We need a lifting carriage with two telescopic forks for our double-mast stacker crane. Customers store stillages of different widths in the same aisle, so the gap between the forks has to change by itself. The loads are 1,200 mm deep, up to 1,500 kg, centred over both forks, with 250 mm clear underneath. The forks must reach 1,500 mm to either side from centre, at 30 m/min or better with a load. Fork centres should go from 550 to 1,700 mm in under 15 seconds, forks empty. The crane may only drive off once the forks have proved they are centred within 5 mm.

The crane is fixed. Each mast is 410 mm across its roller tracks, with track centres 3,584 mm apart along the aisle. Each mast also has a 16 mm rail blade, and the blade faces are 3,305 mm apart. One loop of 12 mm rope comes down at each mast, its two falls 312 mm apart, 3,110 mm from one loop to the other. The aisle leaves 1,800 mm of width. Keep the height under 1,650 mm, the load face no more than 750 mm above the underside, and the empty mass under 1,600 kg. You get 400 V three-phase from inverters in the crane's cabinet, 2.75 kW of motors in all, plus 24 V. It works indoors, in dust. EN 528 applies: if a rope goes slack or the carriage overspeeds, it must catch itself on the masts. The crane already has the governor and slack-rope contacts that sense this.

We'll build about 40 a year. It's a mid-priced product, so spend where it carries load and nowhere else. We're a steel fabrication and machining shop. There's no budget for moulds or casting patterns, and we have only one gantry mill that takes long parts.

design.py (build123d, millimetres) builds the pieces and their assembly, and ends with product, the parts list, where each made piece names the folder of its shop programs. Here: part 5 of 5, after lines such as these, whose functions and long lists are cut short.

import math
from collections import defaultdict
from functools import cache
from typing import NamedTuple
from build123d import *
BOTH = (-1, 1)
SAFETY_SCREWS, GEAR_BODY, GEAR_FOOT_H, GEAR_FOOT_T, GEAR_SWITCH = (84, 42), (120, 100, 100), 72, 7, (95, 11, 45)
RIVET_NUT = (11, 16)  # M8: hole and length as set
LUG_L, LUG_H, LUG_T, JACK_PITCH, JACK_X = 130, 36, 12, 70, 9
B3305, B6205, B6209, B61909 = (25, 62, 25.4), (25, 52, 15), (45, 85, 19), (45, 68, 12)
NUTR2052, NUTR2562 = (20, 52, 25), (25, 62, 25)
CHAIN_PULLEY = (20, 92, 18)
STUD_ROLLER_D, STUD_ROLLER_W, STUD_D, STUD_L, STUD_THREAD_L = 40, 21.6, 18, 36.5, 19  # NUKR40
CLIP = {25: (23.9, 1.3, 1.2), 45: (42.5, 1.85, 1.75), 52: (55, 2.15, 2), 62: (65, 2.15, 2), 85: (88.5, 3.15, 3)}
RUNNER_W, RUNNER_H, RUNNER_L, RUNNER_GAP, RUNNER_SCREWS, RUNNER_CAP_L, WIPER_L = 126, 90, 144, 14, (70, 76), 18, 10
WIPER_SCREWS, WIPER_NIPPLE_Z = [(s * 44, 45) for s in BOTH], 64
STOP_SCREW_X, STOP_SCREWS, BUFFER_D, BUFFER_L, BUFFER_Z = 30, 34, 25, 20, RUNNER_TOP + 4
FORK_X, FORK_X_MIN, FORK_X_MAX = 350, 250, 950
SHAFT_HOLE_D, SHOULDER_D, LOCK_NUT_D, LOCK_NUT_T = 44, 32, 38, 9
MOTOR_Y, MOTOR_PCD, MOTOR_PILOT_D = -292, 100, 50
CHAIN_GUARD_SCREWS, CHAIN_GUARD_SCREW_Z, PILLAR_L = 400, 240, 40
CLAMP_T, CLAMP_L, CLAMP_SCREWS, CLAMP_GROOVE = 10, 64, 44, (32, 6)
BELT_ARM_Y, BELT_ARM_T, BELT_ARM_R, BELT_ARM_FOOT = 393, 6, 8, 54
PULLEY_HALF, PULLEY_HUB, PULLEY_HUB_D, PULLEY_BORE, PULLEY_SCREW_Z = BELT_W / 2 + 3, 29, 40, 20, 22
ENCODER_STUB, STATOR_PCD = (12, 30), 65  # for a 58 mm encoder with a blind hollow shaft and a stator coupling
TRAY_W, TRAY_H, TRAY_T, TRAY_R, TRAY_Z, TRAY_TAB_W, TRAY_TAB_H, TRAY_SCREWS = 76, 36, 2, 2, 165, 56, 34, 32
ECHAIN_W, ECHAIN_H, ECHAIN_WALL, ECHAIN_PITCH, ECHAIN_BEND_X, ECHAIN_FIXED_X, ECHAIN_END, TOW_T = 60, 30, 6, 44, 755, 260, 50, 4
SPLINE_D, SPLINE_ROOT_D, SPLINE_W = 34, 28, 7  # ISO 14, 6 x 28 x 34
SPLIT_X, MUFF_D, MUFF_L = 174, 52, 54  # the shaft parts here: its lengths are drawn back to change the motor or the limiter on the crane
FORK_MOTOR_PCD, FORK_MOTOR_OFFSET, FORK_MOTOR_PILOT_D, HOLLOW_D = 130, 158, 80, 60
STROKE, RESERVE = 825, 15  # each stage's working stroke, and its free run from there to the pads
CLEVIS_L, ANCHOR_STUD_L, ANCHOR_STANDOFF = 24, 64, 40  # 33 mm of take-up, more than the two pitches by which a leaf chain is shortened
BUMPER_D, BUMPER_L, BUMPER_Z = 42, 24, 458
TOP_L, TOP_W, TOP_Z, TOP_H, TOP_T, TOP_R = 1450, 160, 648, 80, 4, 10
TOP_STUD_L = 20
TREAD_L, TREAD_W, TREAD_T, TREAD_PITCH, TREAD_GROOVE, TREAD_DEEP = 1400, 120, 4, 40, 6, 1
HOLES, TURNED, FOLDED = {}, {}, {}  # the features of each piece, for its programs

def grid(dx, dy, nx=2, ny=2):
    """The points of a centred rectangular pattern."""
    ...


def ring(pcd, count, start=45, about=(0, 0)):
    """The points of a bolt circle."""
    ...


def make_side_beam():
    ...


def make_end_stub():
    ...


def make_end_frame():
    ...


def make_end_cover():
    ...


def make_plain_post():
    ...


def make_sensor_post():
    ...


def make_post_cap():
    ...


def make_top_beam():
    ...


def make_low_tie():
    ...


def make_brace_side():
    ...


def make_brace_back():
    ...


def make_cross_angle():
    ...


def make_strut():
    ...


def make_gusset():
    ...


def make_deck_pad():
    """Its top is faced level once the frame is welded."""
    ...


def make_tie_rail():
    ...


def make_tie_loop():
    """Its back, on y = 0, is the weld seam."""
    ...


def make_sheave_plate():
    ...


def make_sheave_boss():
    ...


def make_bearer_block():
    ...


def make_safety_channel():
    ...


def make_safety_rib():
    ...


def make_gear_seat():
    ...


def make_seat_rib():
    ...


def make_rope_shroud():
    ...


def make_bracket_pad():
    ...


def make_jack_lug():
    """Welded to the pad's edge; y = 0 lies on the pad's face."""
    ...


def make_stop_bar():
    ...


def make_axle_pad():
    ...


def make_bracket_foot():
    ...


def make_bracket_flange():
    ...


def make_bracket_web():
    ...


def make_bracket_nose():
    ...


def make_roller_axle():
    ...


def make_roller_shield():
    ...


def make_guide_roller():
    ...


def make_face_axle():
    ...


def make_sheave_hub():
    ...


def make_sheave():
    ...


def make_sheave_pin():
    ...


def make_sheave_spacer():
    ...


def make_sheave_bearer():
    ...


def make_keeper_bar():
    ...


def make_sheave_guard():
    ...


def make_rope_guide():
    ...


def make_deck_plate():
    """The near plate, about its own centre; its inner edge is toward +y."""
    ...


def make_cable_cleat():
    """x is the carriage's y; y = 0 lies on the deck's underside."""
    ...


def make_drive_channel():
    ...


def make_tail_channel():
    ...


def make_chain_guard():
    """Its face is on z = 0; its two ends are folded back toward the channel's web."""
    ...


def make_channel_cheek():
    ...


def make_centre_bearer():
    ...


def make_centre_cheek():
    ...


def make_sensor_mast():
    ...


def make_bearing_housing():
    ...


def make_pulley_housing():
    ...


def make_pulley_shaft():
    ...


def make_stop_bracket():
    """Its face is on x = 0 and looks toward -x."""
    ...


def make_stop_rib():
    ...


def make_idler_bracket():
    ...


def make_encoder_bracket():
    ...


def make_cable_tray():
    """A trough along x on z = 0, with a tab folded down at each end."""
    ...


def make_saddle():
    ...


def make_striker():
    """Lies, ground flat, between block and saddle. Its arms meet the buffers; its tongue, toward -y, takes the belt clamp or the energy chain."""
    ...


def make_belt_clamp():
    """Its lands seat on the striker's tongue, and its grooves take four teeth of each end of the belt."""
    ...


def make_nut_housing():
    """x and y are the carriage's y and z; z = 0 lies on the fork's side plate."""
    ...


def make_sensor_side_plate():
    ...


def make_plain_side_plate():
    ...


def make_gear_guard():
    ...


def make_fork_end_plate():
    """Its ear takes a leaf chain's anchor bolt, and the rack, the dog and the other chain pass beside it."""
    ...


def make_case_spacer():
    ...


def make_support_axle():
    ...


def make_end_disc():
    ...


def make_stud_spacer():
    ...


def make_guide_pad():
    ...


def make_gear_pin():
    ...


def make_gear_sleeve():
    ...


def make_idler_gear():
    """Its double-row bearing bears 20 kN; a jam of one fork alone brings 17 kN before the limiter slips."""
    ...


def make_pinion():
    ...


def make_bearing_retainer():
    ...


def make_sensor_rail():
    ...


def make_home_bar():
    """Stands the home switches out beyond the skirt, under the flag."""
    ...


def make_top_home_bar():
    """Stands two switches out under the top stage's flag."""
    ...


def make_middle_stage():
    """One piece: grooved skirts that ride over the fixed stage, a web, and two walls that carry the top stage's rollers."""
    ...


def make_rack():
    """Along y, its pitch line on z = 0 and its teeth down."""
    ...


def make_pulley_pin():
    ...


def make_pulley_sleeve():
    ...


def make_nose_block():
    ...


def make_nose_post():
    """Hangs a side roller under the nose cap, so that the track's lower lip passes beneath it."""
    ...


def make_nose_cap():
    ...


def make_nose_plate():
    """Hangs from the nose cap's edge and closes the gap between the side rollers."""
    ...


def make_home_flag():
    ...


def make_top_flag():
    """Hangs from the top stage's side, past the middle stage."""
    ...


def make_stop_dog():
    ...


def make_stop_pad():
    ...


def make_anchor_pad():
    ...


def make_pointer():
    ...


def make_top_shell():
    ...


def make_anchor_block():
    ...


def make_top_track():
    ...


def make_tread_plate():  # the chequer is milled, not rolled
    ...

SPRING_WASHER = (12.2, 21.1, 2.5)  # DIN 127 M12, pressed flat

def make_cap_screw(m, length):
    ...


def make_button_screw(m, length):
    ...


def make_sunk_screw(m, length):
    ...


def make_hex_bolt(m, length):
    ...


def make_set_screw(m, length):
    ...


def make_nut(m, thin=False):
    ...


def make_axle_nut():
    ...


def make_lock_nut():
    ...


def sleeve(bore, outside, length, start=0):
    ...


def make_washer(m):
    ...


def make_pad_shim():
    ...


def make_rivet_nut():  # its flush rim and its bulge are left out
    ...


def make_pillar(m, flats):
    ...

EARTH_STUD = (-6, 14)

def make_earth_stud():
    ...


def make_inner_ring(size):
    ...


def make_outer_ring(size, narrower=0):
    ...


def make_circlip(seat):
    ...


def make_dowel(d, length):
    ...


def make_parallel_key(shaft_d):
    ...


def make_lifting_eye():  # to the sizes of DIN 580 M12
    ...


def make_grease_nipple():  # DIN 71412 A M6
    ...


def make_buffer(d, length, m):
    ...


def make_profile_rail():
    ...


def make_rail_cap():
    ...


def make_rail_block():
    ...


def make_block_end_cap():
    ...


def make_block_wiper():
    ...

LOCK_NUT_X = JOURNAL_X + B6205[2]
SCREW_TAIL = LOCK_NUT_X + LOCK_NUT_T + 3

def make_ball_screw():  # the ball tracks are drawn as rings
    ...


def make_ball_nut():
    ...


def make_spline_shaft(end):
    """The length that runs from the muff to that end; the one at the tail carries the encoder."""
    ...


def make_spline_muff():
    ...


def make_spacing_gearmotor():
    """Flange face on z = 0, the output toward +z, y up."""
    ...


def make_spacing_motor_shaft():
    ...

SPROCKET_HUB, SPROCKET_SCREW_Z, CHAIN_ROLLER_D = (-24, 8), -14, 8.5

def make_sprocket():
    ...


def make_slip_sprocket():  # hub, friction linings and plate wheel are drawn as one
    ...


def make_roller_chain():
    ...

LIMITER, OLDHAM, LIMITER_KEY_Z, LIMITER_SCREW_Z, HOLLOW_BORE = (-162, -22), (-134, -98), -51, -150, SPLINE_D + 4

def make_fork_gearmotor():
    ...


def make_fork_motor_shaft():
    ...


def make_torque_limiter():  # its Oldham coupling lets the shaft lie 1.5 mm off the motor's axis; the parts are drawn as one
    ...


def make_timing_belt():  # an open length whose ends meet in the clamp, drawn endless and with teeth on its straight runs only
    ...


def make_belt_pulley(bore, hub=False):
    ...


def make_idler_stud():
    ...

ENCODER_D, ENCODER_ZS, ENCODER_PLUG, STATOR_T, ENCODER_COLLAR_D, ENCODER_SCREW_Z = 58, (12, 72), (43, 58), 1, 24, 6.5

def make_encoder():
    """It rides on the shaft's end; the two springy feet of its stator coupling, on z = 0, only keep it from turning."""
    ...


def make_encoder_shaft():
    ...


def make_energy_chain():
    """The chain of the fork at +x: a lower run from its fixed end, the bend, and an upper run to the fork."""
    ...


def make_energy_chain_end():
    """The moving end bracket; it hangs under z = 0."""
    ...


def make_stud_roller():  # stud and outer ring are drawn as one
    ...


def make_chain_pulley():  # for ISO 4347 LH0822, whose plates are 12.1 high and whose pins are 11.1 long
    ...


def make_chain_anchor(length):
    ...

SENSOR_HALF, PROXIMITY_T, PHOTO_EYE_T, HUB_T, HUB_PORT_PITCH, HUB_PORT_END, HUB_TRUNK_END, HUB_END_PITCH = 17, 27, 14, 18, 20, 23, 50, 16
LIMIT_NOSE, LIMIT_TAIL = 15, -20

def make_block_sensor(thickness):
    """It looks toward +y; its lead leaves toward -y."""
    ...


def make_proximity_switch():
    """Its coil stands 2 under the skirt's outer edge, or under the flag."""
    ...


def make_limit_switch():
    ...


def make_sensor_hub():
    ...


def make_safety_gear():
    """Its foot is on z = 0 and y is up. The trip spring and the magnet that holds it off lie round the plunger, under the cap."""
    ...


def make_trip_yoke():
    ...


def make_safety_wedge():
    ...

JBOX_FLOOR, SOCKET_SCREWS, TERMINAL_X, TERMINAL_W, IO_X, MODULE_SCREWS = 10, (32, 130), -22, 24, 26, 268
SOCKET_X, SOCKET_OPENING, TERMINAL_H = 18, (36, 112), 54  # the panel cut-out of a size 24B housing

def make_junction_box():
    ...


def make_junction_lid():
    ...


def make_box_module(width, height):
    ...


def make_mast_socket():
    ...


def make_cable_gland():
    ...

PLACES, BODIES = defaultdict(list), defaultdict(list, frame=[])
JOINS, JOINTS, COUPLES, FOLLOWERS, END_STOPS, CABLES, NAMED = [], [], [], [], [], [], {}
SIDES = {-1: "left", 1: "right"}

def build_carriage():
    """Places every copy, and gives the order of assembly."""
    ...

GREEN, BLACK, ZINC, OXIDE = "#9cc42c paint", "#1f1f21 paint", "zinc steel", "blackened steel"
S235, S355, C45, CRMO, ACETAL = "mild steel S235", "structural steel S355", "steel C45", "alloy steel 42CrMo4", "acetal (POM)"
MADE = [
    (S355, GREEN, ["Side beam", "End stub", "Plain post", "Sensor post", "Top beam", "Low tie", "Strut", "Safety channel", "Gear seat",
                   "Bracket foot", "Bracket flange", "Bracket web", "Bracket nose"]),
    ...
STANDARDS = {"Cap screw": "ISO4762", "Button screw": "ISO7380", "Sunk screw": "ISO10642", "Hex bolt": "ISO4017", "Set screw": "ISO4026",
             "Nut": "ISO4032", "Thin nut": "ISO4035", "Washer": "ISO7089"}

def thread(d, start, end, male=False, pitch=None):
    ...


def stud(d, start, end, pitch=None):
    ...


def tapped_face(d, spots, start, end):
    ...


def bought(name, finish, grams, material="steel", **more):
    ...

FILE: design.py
def list_pieces():
    pieces = {name: {"folder": name.lower().replace(" ", "_"), "material": material, "finish": finish} for material, finish, names in MADE for name in names}
    for name in PLACES:
        kind, _, size = name.rpartition(" ")
        if kind in STANDARDS and name not in pieces:
            pieces[name] = {"bought": f"{STANDARDS[kind]} {size}"}
    for name in ("Sunk screw M10x35", "Sunk screw M10x20", "Button screw M10x16", "Button screw M6x10", "Button screw M5x10", "Button screw M4x12",
                 "Cap screw M5x25", "Cap screw M8x40", "Cap screw M16x35"):
        pieces[name]["finish"] = ZINC
    pieces["Jack lug"]["threads"] = tapped_face(12, [(s * JACK_PITCH / 2, JACK_X) for s in BOTH], 0, LUG_T)
    guide = "linear guide size 65, profile rail 950 with block"
    ball_screw = "ball screw 50 x 16, right and left hand, ends machined, with two flanged nuts"
    spacing_motor = "inline helical geared motor 400 V 0.55 kW, 7.4:1, 187 rpm, 27 N m, brake 24 V, with PTC thermal protector"
    fork_motor = "parallel-shaft geared motor 400 V 2.2 kW, 22:1, 64 rpm, 310 N m, brake 24 V, with encoder and PTC thermal protector"
    encoder, idler = "multiturn absolute encoder 58 mm, blind hollow shaft 12, stator coupling, 24 V 2 W", "belt idler T10, ball-raced on an M12 stud"
    safety = "progressive wedge safety gear for a 16 mm blade, 2000 kg, tripped by a spring that a 24 V 12 W solenoid actuator holds off, with switch 24 V"
    enclosure = "aluminium enclosure 300 x 120 x 124, IP65"
    energy_chain, motor_paint = "energy chain 48 x 22 inside, radius 63, with end brackets", "#7f8f88 paint"
    sprocket_screw = [thread(6, (16, 0, SPROCKET_SCREW_Z), (25, 0, SPROCKET_SCREW_Z))]
    for inner, outer, name, grams in (("6209 inner ring", "6209 outer ring", "ball bearing 6209-2RS", (130, 290)), ("61909 inner ring", "61909 outer ring", "ball bearing 61909-2RS", (45, 85)),
                                      ("3305 inner ring", "3305 outer ring", "double-row angular contact ball bearing 3305-2RS", (110, 230)),
                                      ("Support roller inner", "Support roller", "yoke track roller bearing NUTR2562", (110, 340)),
                                      ("Side roller inner", "Side roller", "yoke track roller bearing NUTR2052", (75, 245)),
                                      ("Chain pulley inner", "Chain pulley", "leaf chain roller bearing 20 x 92 x 18", (130, 430))):
        pieces[inner], pieces[outer] = (bought(name, "steel", g) for g in grams)
    for seat, (groove, _, thickness) in CLIP.items():
        pieces[f"Circlip {seat}"] = bought(f"circlip DIN {471 + (groove > seat)} {seat} x {thickness}", OXIDE, round(seat ** 2 / 300, 1), "spring steel", flexible=True)
    return pieces | {
        "6205 inner ring": {"bought": "BEARING 6205"},
        "6205 outer ring": {"bought": "BEARING 6205"},
        "Axle nut": {"bought": "ISO7040 M24"},
        "Sensor nut": {"bought": "ISO4035 M8x1"},
        "Dowel": {"bought": "ISO2338 10x20"},
        "Dog dowel": {"bought": "ISO2338 10x40"},
        "Anchor dowel": {"bought": "ISO2338 8x20"},
        "Cable gland": {"bought": "GLAND M16"},
        "Sealing washer": {"bought": "NYLON M4"},
        "Parallel key 8 x 7": bought("parallel key DIN 6885 A 8 x 7 x 22", "steel", 9),
        "Parallel key 18 x 11": bought("parallel key DIN 6885 A 18 x 11 x 50", "steel", 72),
        "Large washer": bought("large washer ISO 7093 M8", ZINC, 6),
        "Spring washer": bought("lock washer DIN 127 M12", ZINC, 4, "spring steel"),
        "Lock nut": bought("slotted shaft nut M25 x 1.5 with nylon insert", ZINC, 40, threads=[thread(B6205[0], (0, 0, 0), (0, 0, LOCK_NUT_T), pitch=1.5)]),
        "Pad shim": bought("peelable laminated shim 9 x 28 x 1", "steel", 4),
        "Rivet nut": bought("blind rivet nut M8, flush head", ZINC, 6, threads=tapped_face(8, [(0, 0)], -5, -RIVET_NUT[1])),
        "Guard pillar": bought("hexagon spacer M6 x 40, male and female", ZINC, 26, threads=stud(6, 0, -8) + tapped_face(6, [(0, 0)], PILLAR_L, PILLAR_L - 12)),
        "Module pillar": bought("hexagon spacer M4 x 40, male and female", ZINC, 13, threads=stud(4, 0, -6) + tapped_face(4, [(0, 0)], PILLAR_L, PILLAR_L - 8)),
        "Earth stud": bought("earthing stud M4 with nut, seal and toothed washer", "brass", 5, "brass", threads=stud(4, 0, EARTH_STUD[0])),
        "Lifting eye": bought("lifting eye bolt M12, grade 8, 1000 kg", "#b9c98a paint", 180, threads=stud(12, 0, -20.5)),
        "Grease nipple": bought("grease nipple DIN 71412 M6", ZINC, 5, threads=stud(6, 0, -5)),
        "Stud roller": bought("stud track roller NUKR40", "steel", 245, threads=stud(STUD_D, STUD_THREAD_L - STUD_L, -STUD_L, 1.5)),
        "Stud nut": bought("thin hexagon nut M18 x 1.5", ZINC, 27, threads=[thread(STUD_D, (0, 0, 0), (0, 0, 9), pitch=1.5)]),
        "Buffer": bought("rubber buffer 25 x 20 with M6 stud", "black rubber", 20, "rubber", threads=stud(6, 0, -10)),
        "Fork bumper": bought("polyurethane buffer 42 x 24 with M8 stud", "#b01e28 plastic", 55, "TPU", threads=stud(8, 0, -10)),
        "Chain anchor": bought("anchor bolt M8 x 64 for leaf chain LH0822", ZINC, 48, threads=stud(8, 0, -ANCHOR_STUD_L)),
        "Top anchor": bought("anchor bolt M8 x 20 for leaf chain LH0822", ZINC, 32, threads=stud(8, 0, -TOP_STUD_L)),
        "Profile rail": bought(guide, "steel", 19200),
        "Rail block": bought(guide, "steel", 7000, threads=tapped_face(16, grid(*RUNNER_SCREWS), RUNNER_H, RUNNER_H - 21)
                             + [thread(4, (s * RUNNER_L / 2, *p), (s * (RUNNER_L / 2 - 10), *p)) for s in BOTH for p in WIPER_SCREWS]),
        "Block end cap": bought("lubricating end cap for a size 65 block", "#1f5a48 plastic", 150, ACETAL),
        "Block wiper": bought("end wiper for a size 65 block", "#a8202a plastic", 55, ACETAL,
                              threads=[thread(6, (-WIPER_L / 2, 0, WIPER_NIPPLE_Z), (WIPER_L / 2, 0, WIPER_NIPPLE_Z))]),
        "Rail cap": bought("rail hole cap C16", "#4fb068 plastic", 3, ACETAL),
        "Ball screw": bought(ball_screw, "#5a524a paint", 31000, threads=stud(B6205[0], 1 - LOCK_NUT_X, -SCREW_TAIL, 1.5)),
        "Ball nut": bought(ball_screw, OXIDE, 2400),
        "Spline shaft": bought("spline shaft ISO 14 6 x 28 x 34, one end machined", OXIDE, 8100),
        "Spline tail": bought("spline shaft ISO 14 6 x 28 x 34, one end machined with an encoder stub", OXIDE, 6100),
        "Spline muff": bought("splined sleeve ISO 14 6 x 28 x 34", OXIDE, 570,
                              threads=[thread(6, (SPLINE_D / 2, 0, s * MUFF_L / 4), (MUFF_D / 2, 0, s * MUFF_L / 4)) for s in BOTH]),
        "Spacing gearmotor": bought(spacing_motor, motor_paint, 15000, "aluminium", threads=tapped_face(6, ring(MOTOR_PCD, 4), 0, -14)),
        "Spacing motor shaft": bought(spacing_motor, "steel", 330),
        "Fork gearmotor": bought(fork_motor, motor_paint, 38000, "cast iron", threads=tapped_face(10, ring(FORK_MOTOR_PCD, 4), 0, 22)),
        "Fork motor shaft": bought(fork_motor, "steel", 3000),
        "Torque limiter": bought("friction torque limiter with Oldham coupling, set to 400 N m", OXIDE, 7000,
                                 threads=[thread(6, (35, 0, LIMITER_KEY_Z), (45, 0, LIMITER_KEY_Z)), thread(6, (17, 0, LIMITER_SCREW_Z), (28, 0, LIMITER_SCREW_Z))]),
        "Sprocket": bought("sprocket 08B-1, 18 teeth, bore 25", OXIDE, 460, threads=sprocket_screw),
        "Slip sprocket": bought("sprocket 08B-1, 18 teeth, on a friction hub set to 10 N m, bore 25", OXIDE, 520, threads=sprocket_screw),
        "Roller chain": bought("roller chain 08B-1, 64 links", OXIDE, 570),
        "Timing belt": bought("polyurethane timing belt 25 T10, open length 4910", "#e6dcc0 plastic", 560, "TPU"),
        "Idler stud": bought(idler, OXIDE, 200, threads=stud(12, BELT_ARM_T, -16)),
        "Idler pulley": bought(idler, BLACK, 700, "aluminium"),
        "Encoder pulley": bought("timing pulley T10, 35 teeth, bore 20", BLACK, 780, "aluminium",
                                 threads=[thread(6, (PULLEY_BORE / 2, 0, PULLEY_SCREW_Z), (PULLEY_HUB_D / 2, 0, PULLEY_SCREW_Z))]),
        "Encoder": bought(encoder, BLACK, 300, "aluminium"),
        "Encoder shaft": bought(encoder, "steel", 45, threads=[thread(4, (ENCODER_STUB[0] / 2, 0, ENCODER_SCREW_Z), (ENCODER_COLLAR_D / 2, 0, ENCODER_SCREW_Z))]),
        "Energy chain end": bought(energy_chain, "black plastic", 45, "PA6"),
        "Energy chain": bought(energy_chain, "black plastic", 800, "PA6",
                               threads=tapped_face(6, [(ECHAIN_FIXED_X, s * CLAMP_SCREWS / 2) for s in BOTH], TRAY_Z + TRAY_T, TRAY_Z + TRAY_T + ECHAIN_H)),
        "Proximity switch": bought("inductive proximity switch 24 V, 4 mm range", "#3a3a3a plastic", 45, "PBT-GF30"),
        "Limit switch": bought("photoelectric proximity switch M8 24 V, 20 mm range", "steel", 15, threads=stud(8, LIMIT_NOSE - 2, LIMIT_TAIL + 4, 1)),
        "Photo eye": bought("photoelectric sensor 24 V, 2 m range", "black plastic", 25, "ABS"),
        "Sensor hub": bought("sensor distribution box 24 V, eight M8 sockets", "grey plastic", 70, "PBT-GF30"),
        "Safety gear": bought(safety, "#24404e paint", 7100, threads=tapped_face(12, grid(*SAFETY_SCREWS), 0, 24)),
        "Trip yoke": bought(safety, "steel", 190),
        "Safety wedge": bought(safety, "steel", 400),
        "Junction box": bought(enclosure, "light grey paint", 1900, "aluminium", threads=[
            thread(h.d, h.at, h.at + h.along * h.depth, pitch=1.5 if h.d == 16 else None) for h in HOLES["junction_box"] if h.kind == "tap"]),
        "Junction lid": bought("lid with gasket for the " + enclosure, "light grey paint", 390, "aluminium"),
        "Terminal strip": bought("terminal strip 500 V 24 A, 48 poles in two tiers", "grey plastic", 420, "PA6 V0"),
        "Remote IO module": bought("remote I/O module 24 V 5 W, 24 inputs and two encoder inputs", "#30343a plastic", 420, "PC V0"),
        "Mast socket": bought("heavy-duty bulkhead connector size 24B with gasket, 500 V 16 A", "grey paint", 260, "aluminium"),
    }


def copies(piece, part):
    solid = part.solid().wrapped
    return [Solid(solid.Moved(place.wrapped)) for place in PLACES[piece]]


if __name__ == "__main__":
    order = build_carriage()
    assembly = Compound(children=[
        *copies("Low tie", make_low_tie()),  # Low tie
        *copies("Plain post", make_plain_post()),  # Plain post
        *copies("Sensor post", make_sensor_post()),  # Sensor post
        *copies("Top beam", make_top_beam()),  # Top beam
        *copies("Sheave plate", make_sheave_plate()),  # Sheave plate
        *copies("Sheave boss", make_sheave_boss()),  # Sheave boss
        *copies("Rope shroud", make_rope_shroud()),  # Rope shroud
        *copies("Bearer block", make_bearer_block()),  # Bearer block
        *copies("Gear seat", make_gear_seat()),  # Gear seat
        *copies("Seat rib", make_seat_rib()),  # Seat rib
        *copies("Post cap", make_post_cap()),  # Post cap
        *copies("End stub", make_end_stub()),  # End stub
        *copies("End frame", make_end_frame()),  # End frame
        *copies("Brace back", make_brace_back()),  # Brace back
        *copies("Brace side", make_brace_side()),  # Brace side
        *copies("Bracket pad", make_bracket_pad()),  # Bracket pad
        *copies("Jack lug", make_jack_lug()),  # Jack lug
        *copies("Stop bar", make_stop_bar()),  # Stop bar
        *copies("Axle pad", make_axle_pad()),  # Axle pad
        *copies("Tie loop", make_tie_loop()),  # Tie loop
        *copies("Side beam", make_side_beam()),  # Side beam
        *copies("Safety channel", make_safety_channel()),  # Safety channel
        *copies("Safety rib", make_safety_rib()),  # Safety rib
        *copies("Deck pad", make_deck_pad()),  # Deck pad
        *copies("Tie rail", make_tie_rail()),  # Tie rail
        *copies("Cross angle", make_cross_angle()),  # Cross angle
        *copies("Strut", make_strut()),  # Strut
        *copies("Gusset", make_gusset()),  # Gusset
        *copies("Centre bearer", make_centre_bearer()),  # Centre bearer
        *copies("Centre cheek", make_centre_cheek()),  # Centre cheek
        *copies("Deck plate", make_deck_plate()),  # Deck plate
        *copies("Cap screw M10x25", make_cap_screw(10, 25)),  # Cap screw M10x25
        *copies("Profile rail", make_profile_rail()),  # Profile rail
        *copies("Cap screw M16x50", make_cap_screw(16, 50)),  # Cap screw M16x50
        *copies("Rail cap", make_rail_cap()),  # Rail cap
        *copies("Rail block", make_rail_block()),  # Rail block
        *copies("Block end cap", make_block_end_cap()),  # Block end cap
        *copies("Block wiper", make_block_wiper()),  # Block wiper
        *copies("Cap screw M4x35", make_cap_screw(4, 35)),  # Cap screw M4x35
        *copies("Striker", make_striker()),  # Striker
        *copies("Saddle", make_saddle()),  # Saddle
        *copies("Cap screw M16x35", make_cap_screw(16, 35)),  # Cap screw M16x35
        *copies("Fork gearmotor", make_fork_gearmotor()),  # Fork gearmotor
        *copies("Fork motor shaft", make_fork_motor_shaft()),  # Fork motor shaft
        *copies("Cap screw M10x30", make_cap_screw(10, 30)),  # Cap screw M10x30
        *copies("Parallel key 18 x 11", make_parallel_key(HOLLOW_D)),  # Parallel key 18 x 11
        *copies("Torque limiter", make_torque_limiter()),  # Torque limiter
        *copies("Set screw M6x10", make_set_screw(6, 10)),  # Set screw M6x10
        *copies("Sensor side plate", make_sensor_side_plate()),  # Sensor side plate
        *copies("Stud roller", make_stud_roller()),  # Stud roller
        *copies("Stud spacer", make_stud_spacer()),  # Stud spacer
        *copies("Stud nut", make_nut(18, thin=True)),  # Stud nut
        *copies("Pad shim", make_pad_shim()),  # Pad shim
        *copies("Guide pad", make_guide_pad()),  # Guide pad
        *copies("Cap screw M8x20", make_cap_screw(8, 20)),  # Cap screw M8x20
        *copies("Plain side plate", make_plain_side_plate()),  # Plain side plate
        *copies("Case spacer", make_case_spacer()),  # Case spacer
        *copies("Pinion", make_pinion()),  # Pinion
        *copies("Idler gear", make_idler_gear()),  # Idler gear
        *copies("3305 outer ring", make_outer_ring(B3305)),  # 3305 outer ring
        *copies("3305 inner ring", make_inner_ring(B3305)),  # 3305 inner ring
        *copies("Circlip 62", make_circlip(62)),  # Circlip 62
        *copies("Gear pin", make_gear_pin()),  # Gear pin
        *copies("Gear sleeve", make_gear_sleeve()),  # Gear sleeve
        *copies("Support axle", make_support_axle()),  # Support axle
        *copies("61909 outer ring", make_outer_ring(B61909)),  # 61909 outer ring
        *copies("61909 inner ring", make_inner_ring(B61909)),  # 61909 inner ring
        *copies("Bearing retainer", make_bearing_retainer()),  # Bearing retainer
        *copies("Button screw M5x10", make_button_screw(5, 10)),  # Button screw M5x10
        *copies("Support roller inner", make_inner_ring(NUTR2562)),  # Support roller inner
        *copies("Support roller", make_outer_ring(NUTR2562, 1)),  # Support roller
        *copies("End disc", make_end_disc()),  # End disc
        *copies("Sunk screw M10x35", make_sunk_screw(10, 35)),  # Sunk screw M10x35
        *copies("Sunk screw M10x20", make_sunk_screw(10, 20)),  # Sunk screw M10x20
        *copies("Gear guard", make_gear_guard()),  # Gear guard
        *copies("Fork end plate", make_fork_end_plate()),  # Fork end plate
        *copies("Nut M8", make_nut(8)),  # Nut M8
        *copies("Chain anchor", make_chain_anchor(ANCHOR_STUD_L)),  # Chain anchor
        *copies("Fork bumper", make_buffer(BUMPER_D, BUMPER_L, 8)),  # Fork bumper
        *copies("Cap screw M5x25", make_cap_screw(5, 25)),  # Cap screw M5x25
        *copies("Sensor rail", make_sensor_rail()),  # Sensor rail
        *copies("Home bar", make_home_bar()),  # Home bar
        *copies("Top home bar", make_top_home_bar()),  # Top home bar
        *copies("Proximity switch", make_proximity_switch()),  # Proximity switch
        *copies("Cap screw M4x45", make_cap_screw(4, 45)),  # Cap screw M4x45
        *copies("Sensor hub", make_sensor_hub()),  # Sensor hub
        *copies("Cap screw M4x25", make_cap_screw(4, 25)),  # Cap screw M4x25
        *copies("Middle stage", make_middle_stage()),  # Middle stage
        *copies("Chain pulley inner", make_inner_ring(CHAIN_PULLEY)),  # Chain pulley inner
        *copies("Chain pulley", make_chain_pulley()),  # Chain pulley
        *copies("Pulley sleeve", make_pulley_sleeve()),  # Pulley sleeve
        *copies("Pulley pin", make_pulley_pin()),  # Pulley pin
        *copies("Set screw M6x6", make_set_screw(6, 6)),  # Set screw M6x6
        *copies("Nose block", make_nose_block()),  # Nose block
        *copies("Nose post", make_nose_post()),  # Nose post
        *copies("Side roller inner", make_inner_ring(NUTR2052)),  # Side roller inner
        *copies("Side roller", make_outer_ring(NUTR2052, 1)),  # Side roller
        *copies("Nose cap", make_nose_cap()),  # Nose cap
        *copies("Sunk screw M8x25", make_sunk_screw(8, 25)),  # Sunk screw M8x25
        *copies("Sunk screw M8x65", make_sunk_screw(8, 65)),  # Sunk screw M8x65
        *copies("Nose plate", make_nose_plate()),  # Nose plate
        *copies("Button screw M4x12", make_button_screw(4, 12)),  # Button screw M4x12
        *copies("Home flag", make_home_flag()),  # Home flag
        *copies("Cap screw M4x16", make_cap_screw(4, 16)),  # Cap screw M4x16
        *copies("Pointer", make_pointer()),  # Pointer
        *copies("Cap screw M4x10", make_cap_screw(4, 10)),  # Cap screw M4x10
        *copies("Rack", make_rack()),  # Rack
        *copies("Dowel", make_dowel(10, 20)),  # Dowel
        *copies("Cap screw M10x20", make_cap_screw(10, 20)),  # Cap screw M10x20
        *copies("Stop dog", make_stop_dog()),  # Stop dog
        *copies("Stop pad", make_stop_pad()),  # Stop pad
        *copies("Dog dowel", make_dowel(10, 40)),  # Dog dowel
        *copies("Cap screw M8x40", make_cap_screw(8, 40)),  # Cap screw M8x40
        *copies("Top shell", make_top_shell()),  # Top shell
        *copies("Top track", make_top_track()),  # Top track
        *copies("Button screw M10x16", make_button_screw(10, 16)),  # Button screw M10x16
        *copies("Grease nipple", make_grease_nipple()),  # Grease nipple
        *copies("Top flag", make_top_flag()),  # Top flag
        *copies("Anchor block", make_anchor_block()),  # Anchor block
        *copies("Top anchor", make_chain_anchor(TOP_STUD_L)),  # Top anchor
        *copies("Anchor pad", make_anchor_pad()),  # Anchor pad
        *copies("Anchor dowel", make_dowel(8, 20)),  # Anchor dowel
        *copies("Sunk screw M5x16", make_sunk_screw(5, 16)),  # Sunk screw M5x16
        *copies("Tread plate", make_tread_plate()),  # Tread plate
        *copies("Sunk screw M4x8", make_sunk_screw(4, 8)),  # Sunk screw M4x8
        *copies("Nut housing", make_nut_housing()),  # Nut housing
        *copies("Cap screw M10x80", make_cap_screw(10, 80)),  # Cap screw M10x80
        *copies("Cap screw M12x25", make_cap_screw(12, 25)),  # Cap screw M12x25
        *copies("Spline shaft", make_spline_shaft(-1)),  # Spline shaft
        *copies("Spline muff", make_spline_muff()),  # Spline muff
        *copies("Spline tail", make_spline_shaft(1)),  # Spline tail
        *copies("Ball screw", make_ball_screw()),  # Ball screw
        *copies("Ball nut", make_ball_nut()),  # Ball nut
        *copies("Cap screw M10x35", make_cap_screw(10, 35)),  # Cap screw M10x35
        *copies("Bearing housing", make_bearing_housing()),  # Bearing housing
        *copies("6205 outer ring", make_outer_ring(B6205)),  # 6205 outer ring
        *copies("6205 inner ring", make_inner_ring(B6205)),  # 6205 inner ring
        *copies("Circlip 52", make_circlip(52)),  # Circlip 52
        *copies("Lock nut", make_lock_nut()),  # Lock nut
        *copies("Drive channel", make_drive_channel()),  # Drive channel
        *copies("Channel cheek", make_channel_cheek()),  # Channel cheek
        *copies("Cap screw M6x16", make_cap_screw(6, 16)),  # Cap screw M6x16
        *copies("Tail channel", make_tail_channel()),  # Tail channel
        *copies("Spacing gearmotor", make_spacing_gearmotor()),  # Spacing gearmotor
        *copies("Spacing motor shaft", make_spacing_motor_shaft()),  # Spacing motor shaft
        *copies("Parallel key 8 x 7", make_parallel_key(B6205[0])),  # Parallel key 8 x 7
        *copies("Slip sprocket", make_slip_sprocket()),  # Slip sprocket
        *copies("Sprocket", make_sprocket()),  # Sprocket
        *copies("Roller chain", make_roller_chain()),  # Roller chain
        *copies("Guard pillar", make_pillar(6, 10)),  # Guard pillar
        *copies("Chain guard", make_chain_guard()),  # Chain guard
        *copies("Button screw M6x10", make_button_screw(6, 10)),  # Button screw M6x10
        *copies("Idler bracket", make_idler_bracket()),  # Idler bracket
        *copies("Cap screw M6x10", make_cap_screw(6, 10)),  # Cap screw M6x10
        *copies("Idler stud", make_idler_stud()),  # Idler stud
        *copies("Idler pulley", make_belt_pulley(30.1)),  # Idler pulley
        *copies("Nut M12", make_nut(12)),  # Nut M12
        *copies("Encoder bracket", make_encoder_bracket()),  # Encoder bracket
        *copies("Pulley housing", make_pulley_housing()),  # Pulley housing
        *copies("Pulley shaft", make_pulley_shaft()),  # Pulley shaft
        *copies("Encoder", make_encoder()),  # Encoder
        *copies("Encoder shaft", make_encoder_shaft()),  # Encoder shaft
        *copies("Cap screw M3x6", make_cap_screw(3, 6)),  # Cap screw M3x6
        *copies("Set screw M4x6", make_set_screw(4, 6)),  # Set screw M4x6
        *copies("Encoder pulley", make_belt_pulley(PULLEY_BORE, hub=True)),  # Encoder pulley
        *copies("Timing belt", make_timing_belt()),  # Timing belt
        *copies("Belt clamp", make_belt_clamp()),  # Belt clamp
        *copies("Cap screw M6x25", make_cap_screw(6, 25)),  # Cap screw M6x25
        *copies("Cable tray", make_cable_tray()),  # Cable tray
        *copies("Energy chain", make_energy_chain()),  # Energy chain
        *copies("Energy chain end", make_energy_chain_end()),  # Energy chain end
        *copies("Cap screw M6x20", make_cap_screw(6, 20)),  # Cap screw M6x20
        *copies("Cap screw M6x12", make_cap_screw(6, 12)),  # Cap screw M6x12
        *copies("Stop bracket", make_stop_bracket()),  # Stop bracket
        *copies("Stop rib", make_stop_rib()),  # Stop rib
        *copies("Buffer", make_buffer(BUFFER_D, BUFFER_L, 6)),  # Buffer
        *copies("Limit switch", make_limit_switch()),  # Limit switch
        *copies("Sensor nut", make_nut(8, thin=True)),  # Sensor nut
        *copies("Nut M6", make_nut(6)),  # Nut M6
        *copies("Cable cleat", make_cable_cleat()),  # Cable cleat
        *copies("Earth stud", make_earth_stud()),  # Earth stud
        *copies("Sensor mast", make_sensor_mast()),  # Sensor mast
        *copies("Photo eye", make_block_sensor(PHOTO_EYE_T)),  # Photo eye
        *copies("Cap screw M4x20", make_cap_screw(4, 20)),  # Cap screw M4x20
        *copies("Washer M12", make_washer(12)),  # Washer M12
        *copies("Spring washer", sleeve(*SPRING_WASHER)),  # Spring washer
        *copies("Hex bolt M12x40", make_hex_bolt(12, 40)),  # Hex bolt M12x40
        *copies("Hex bolt M12x35", make_hex_bolt(12, 35)),  # Hex bolt M12x35
        *copies("Sheave pin", make_sheave_pin()),  # Sheave pin
        *copies("Sheave hub", make_sheave_hub()),  # Sheave hub
        *copies("Sheave", make_sheave()),  # Sheave
        *copies("Cap screw M8x45", make_cap_screw(8, 45)),  # Cap screw M8x45
        *copies("6209 outer ring", make_outer_ring(B6209)),  # 6209 outer ring
        *copies("6209 inner ring", make_inner_ring(B6209)),  # 6209 inner ring
        *copies("Circlip 85", make_circlip(85)),  # Circlip 85
        *copies("Sheave spacer", make_sheave_spacer()),  # Sheave spacer
        *copies("Sheave bearer", make_sheave_bearer()),  # Sheave bearer
        *copies("Button screw M10x25", make_button_screw(10, 25)),  # Button screw M10x25
        *copies("Keeper bar", make_keeper_bar()),  # Keeper bar
        *copies("Cap screw M8x16", make_cap_screw(8, 16)),  # Cap screw M8x16
        *copies("Sheave guard", make_sheave_guard()),  # Sheave guard
        *copies("Button screw M4x10", make_button_screw(4, 10)),  # Button screw M4x10
        *copies("Bracket foot", make_bracket_foot()),  # Bracket foot
        *copies("Bracket flange", make_bracket_flange()),  # Bracket flange
        *copies("Bracket web", make_bracket_web()),  # Bracket web
        *copies("Bracket nose", make_bracket_nose()),  # Bracket nose
        *copies("Roller shield", make_roller_shield()),  # Roller shield
        *copies("Roller axle", make_roller_axle()),  # Roller axle
        *copies("Washer M24", make_washer(24)),  # Washer M24
        *copies("Axle nut", make_axle_nut()),  # Axle nut
        *copies("Guide roller", make_guide_roller()),  # Guide roller
        *copies("Circlip 45", make_circlip(45)),  # Circlip 45
        *copies("Washer M16", make_washer(16)),  # Washer M16
        *copies("Hex bolt M16x35", make_hex_bolt(16, 35)),  # Hex bolt M16x35
        *copies("Thin nut M12", make_nut(12, thin=True)),  # Thin nut M12
        *copies("Rivet nut", make_rivet_nut()),  # Rivet nut
        *copies("Rope guide", make_rope_guide()),  # Rope guide
        *copies("Large washer", make_washer(8)),  # Large washer
        *copies("Hex bolt M8x25", make_hex_bolt(8, 25)),  # Hex bolt M8x25
        *copies("Lifting eye", make_lifting_eye()),  # Lifting eye
        *copies("End cover", make_end_cover()),  # End cover
        *copies("Hex bolt M6x12", make_hex_bolt(6, 12)),  # Hex bolt M6x12
        *copies("Face axle", make_face_axle()),  # Face axle
        *copies("Circlip 25", make_circlip(25)),  # Circlip 25
        *copies("Safety gear", make_safety_gear()),  # Safety gear
        *copies("Trip yoke", make_trip_yoke()),  # Trip yoke
        *copies("Safety wedge", make_safety_wedge()),  # Safety wedge
        *copies("Cap screw M12x30", make_cap_screw(12, 30)),  # Cap screw M12x30
        *copies("Junction box", make_junction_box()),  # Junction box
        *copies("Sealing washer", make_washer(4)),  # Sealing washer
        *copies("Module pillar", make_pillar(4, 7)),  # Module pillar
        *copies("Terminal strip", make_box_module(TERMINAL_W, TERMINAL_H)),  # Terminal strip
        *copies("Remote IO module", make_box_module(32, 60)),  # Remote IO module
        *copies("Mast socket", make_mast_socket()),  # Mast socket
        *copies("Cable gland", make_cable_gland()),  # Cable gland
        *copies("Junction lid", make_junction_lid()),  # Junction lid
    ])

    PAYLOAD = 1500
    treads = {hand: NAMED[word, "tread"] for hand, word in SIDES.items()}
    product = {
        "name": "Stacker crane lifting carriage with two telescopic forks",
        "yearly": 40,
        "part_of": "double-mast stacker crane",
        "stands": False,
        # It hangs in the hoist ropes by its sheaves and rolls between the two masts
        "mounted": [f"Roller axle-{k}" for k in range(1, 9)],
        "pieces": list_pieces(),
        "bodies": BODIES,
        "joins": JOINS,
        "joints": JOINTS,
        "stops": END_STOPS,
        "couples": COUPLES,
        "followers": FOLLOWERS,
        "drives": [
            # The sprocket slips at 10 N m, which on a 16 mm lead at 85% is 3.3 kN, within the fixed bearing's 3.9 kN; 187 rpm is 50 mm/s.
            {"joint": "left fork", "by": NAMED["spacing drive"], "rated": 3300, "peak": 3300, "speed": 50, "brake": True},
            # 310 N m on 50 mm pinions at 90% is 5.6 kN for both racks; the limiter slips at 7.2 kN; 64 rpm is 333 mm/s, and the top stage goes twice as fast.
            {"joint": "left middle", "by": NAMED["fork drive"], "rated": 5600, "peak": 7200, "speed": 333, "brake": True},
        ],
        "tools": [{"on": tread, "at": [hand * FORK_X, 0, TOP_Z + TREAD_T], "payload_kg": PAYLOAD / 2} for hand, tread in treads.items()],
        "carries": [{"on": list(treads.values()), "newtons": round(PAYLOAD * 9.81)}],
        # Supply, all from the crane's cabinet, where the fuses are, through the mast socket (16 A contacts) and the terminal strip:
        #   400 V 3~ 4.8 A (9 A peak) from the fork inverter, 10 A fuses -> fork motor, orange cable 4 x 1.5 + 4 x 0.5
        #   400 V 3~ 1.5 A (3 A peak) from the spacing inverter, 6 A fuses -> spacing motor, black cable 4 x 1.5
        #   24 V 1.5 A and 1 A from the inverters' brake outputs, 2 A fuses -> fork brake (a pair in the orange cable), spacing brake (white cable 4 x 0.5)
        #   24 V 1 A from the control supply, 2 A fuse -> remote I/O module, sensor hubs and encoders
        #   24 V 1 A from the crane's buffered supply through its governor's and slack-rope contacts, 2 A fuse -> both trip solenoids, black cables 4 x 0.75
        #   protective earth -> the fourth core of each motor cable, and 4 mm2 leads to the studs on the box, the frame and the fork unit
        # Signals: fork motor's encoder -> fork inverter; each motor's PTC -> its inverter; belt encoder, and cross shaft encoder behind the limiter
        #   -> the module's encoder inputs; green cables.
        #   Eight switches on each fork -> its hub -> energy chain -> inputs 1 to 16. Each must be made to allow a move, so a broken lead stops the crane:
        #   both home switches and both under the top stage's flag (within 3 mm at the tread) free its travel; a slow switch, uncovered 245 mm before the stroke ends,
        #   ramps the racks down to 30 mm/s, as the cross shaft encoder does by itself at the same place; an end switch, uncovered 3 mm past the stroke, stops them 0.4 s before the pads.
        #   Pallet and two rack sensors, inner and outer spacing limit (5 mm before the buffers) -> centre hub -> inputs 17 to 21.
        # The safety gears' switches lie in series with the crane's stop buttons; that circuit takes the torque off both inverters and drops both brakes.
        "cables": CABLES,
        "order": order,
        "show": [
            {"move": {"left fork": 250}, "seconds": 1},
            {"move": {"left middle": -STROKE}, "seconds": 1.5},
            {"move": {"left middle": 0}, "seconds": 1.2},
            {"move": {"left middle": STROKE}, "seconds": 1.5},
            {"move": {"left middle": 0}, "seconds": 1.2},
            {"move": {"left fork": 0}, "seconds": 1},
        ],
        "spec": {
            "grams": 1200000,
            "volts": 400,
            "watts": 2750,
        },
    }
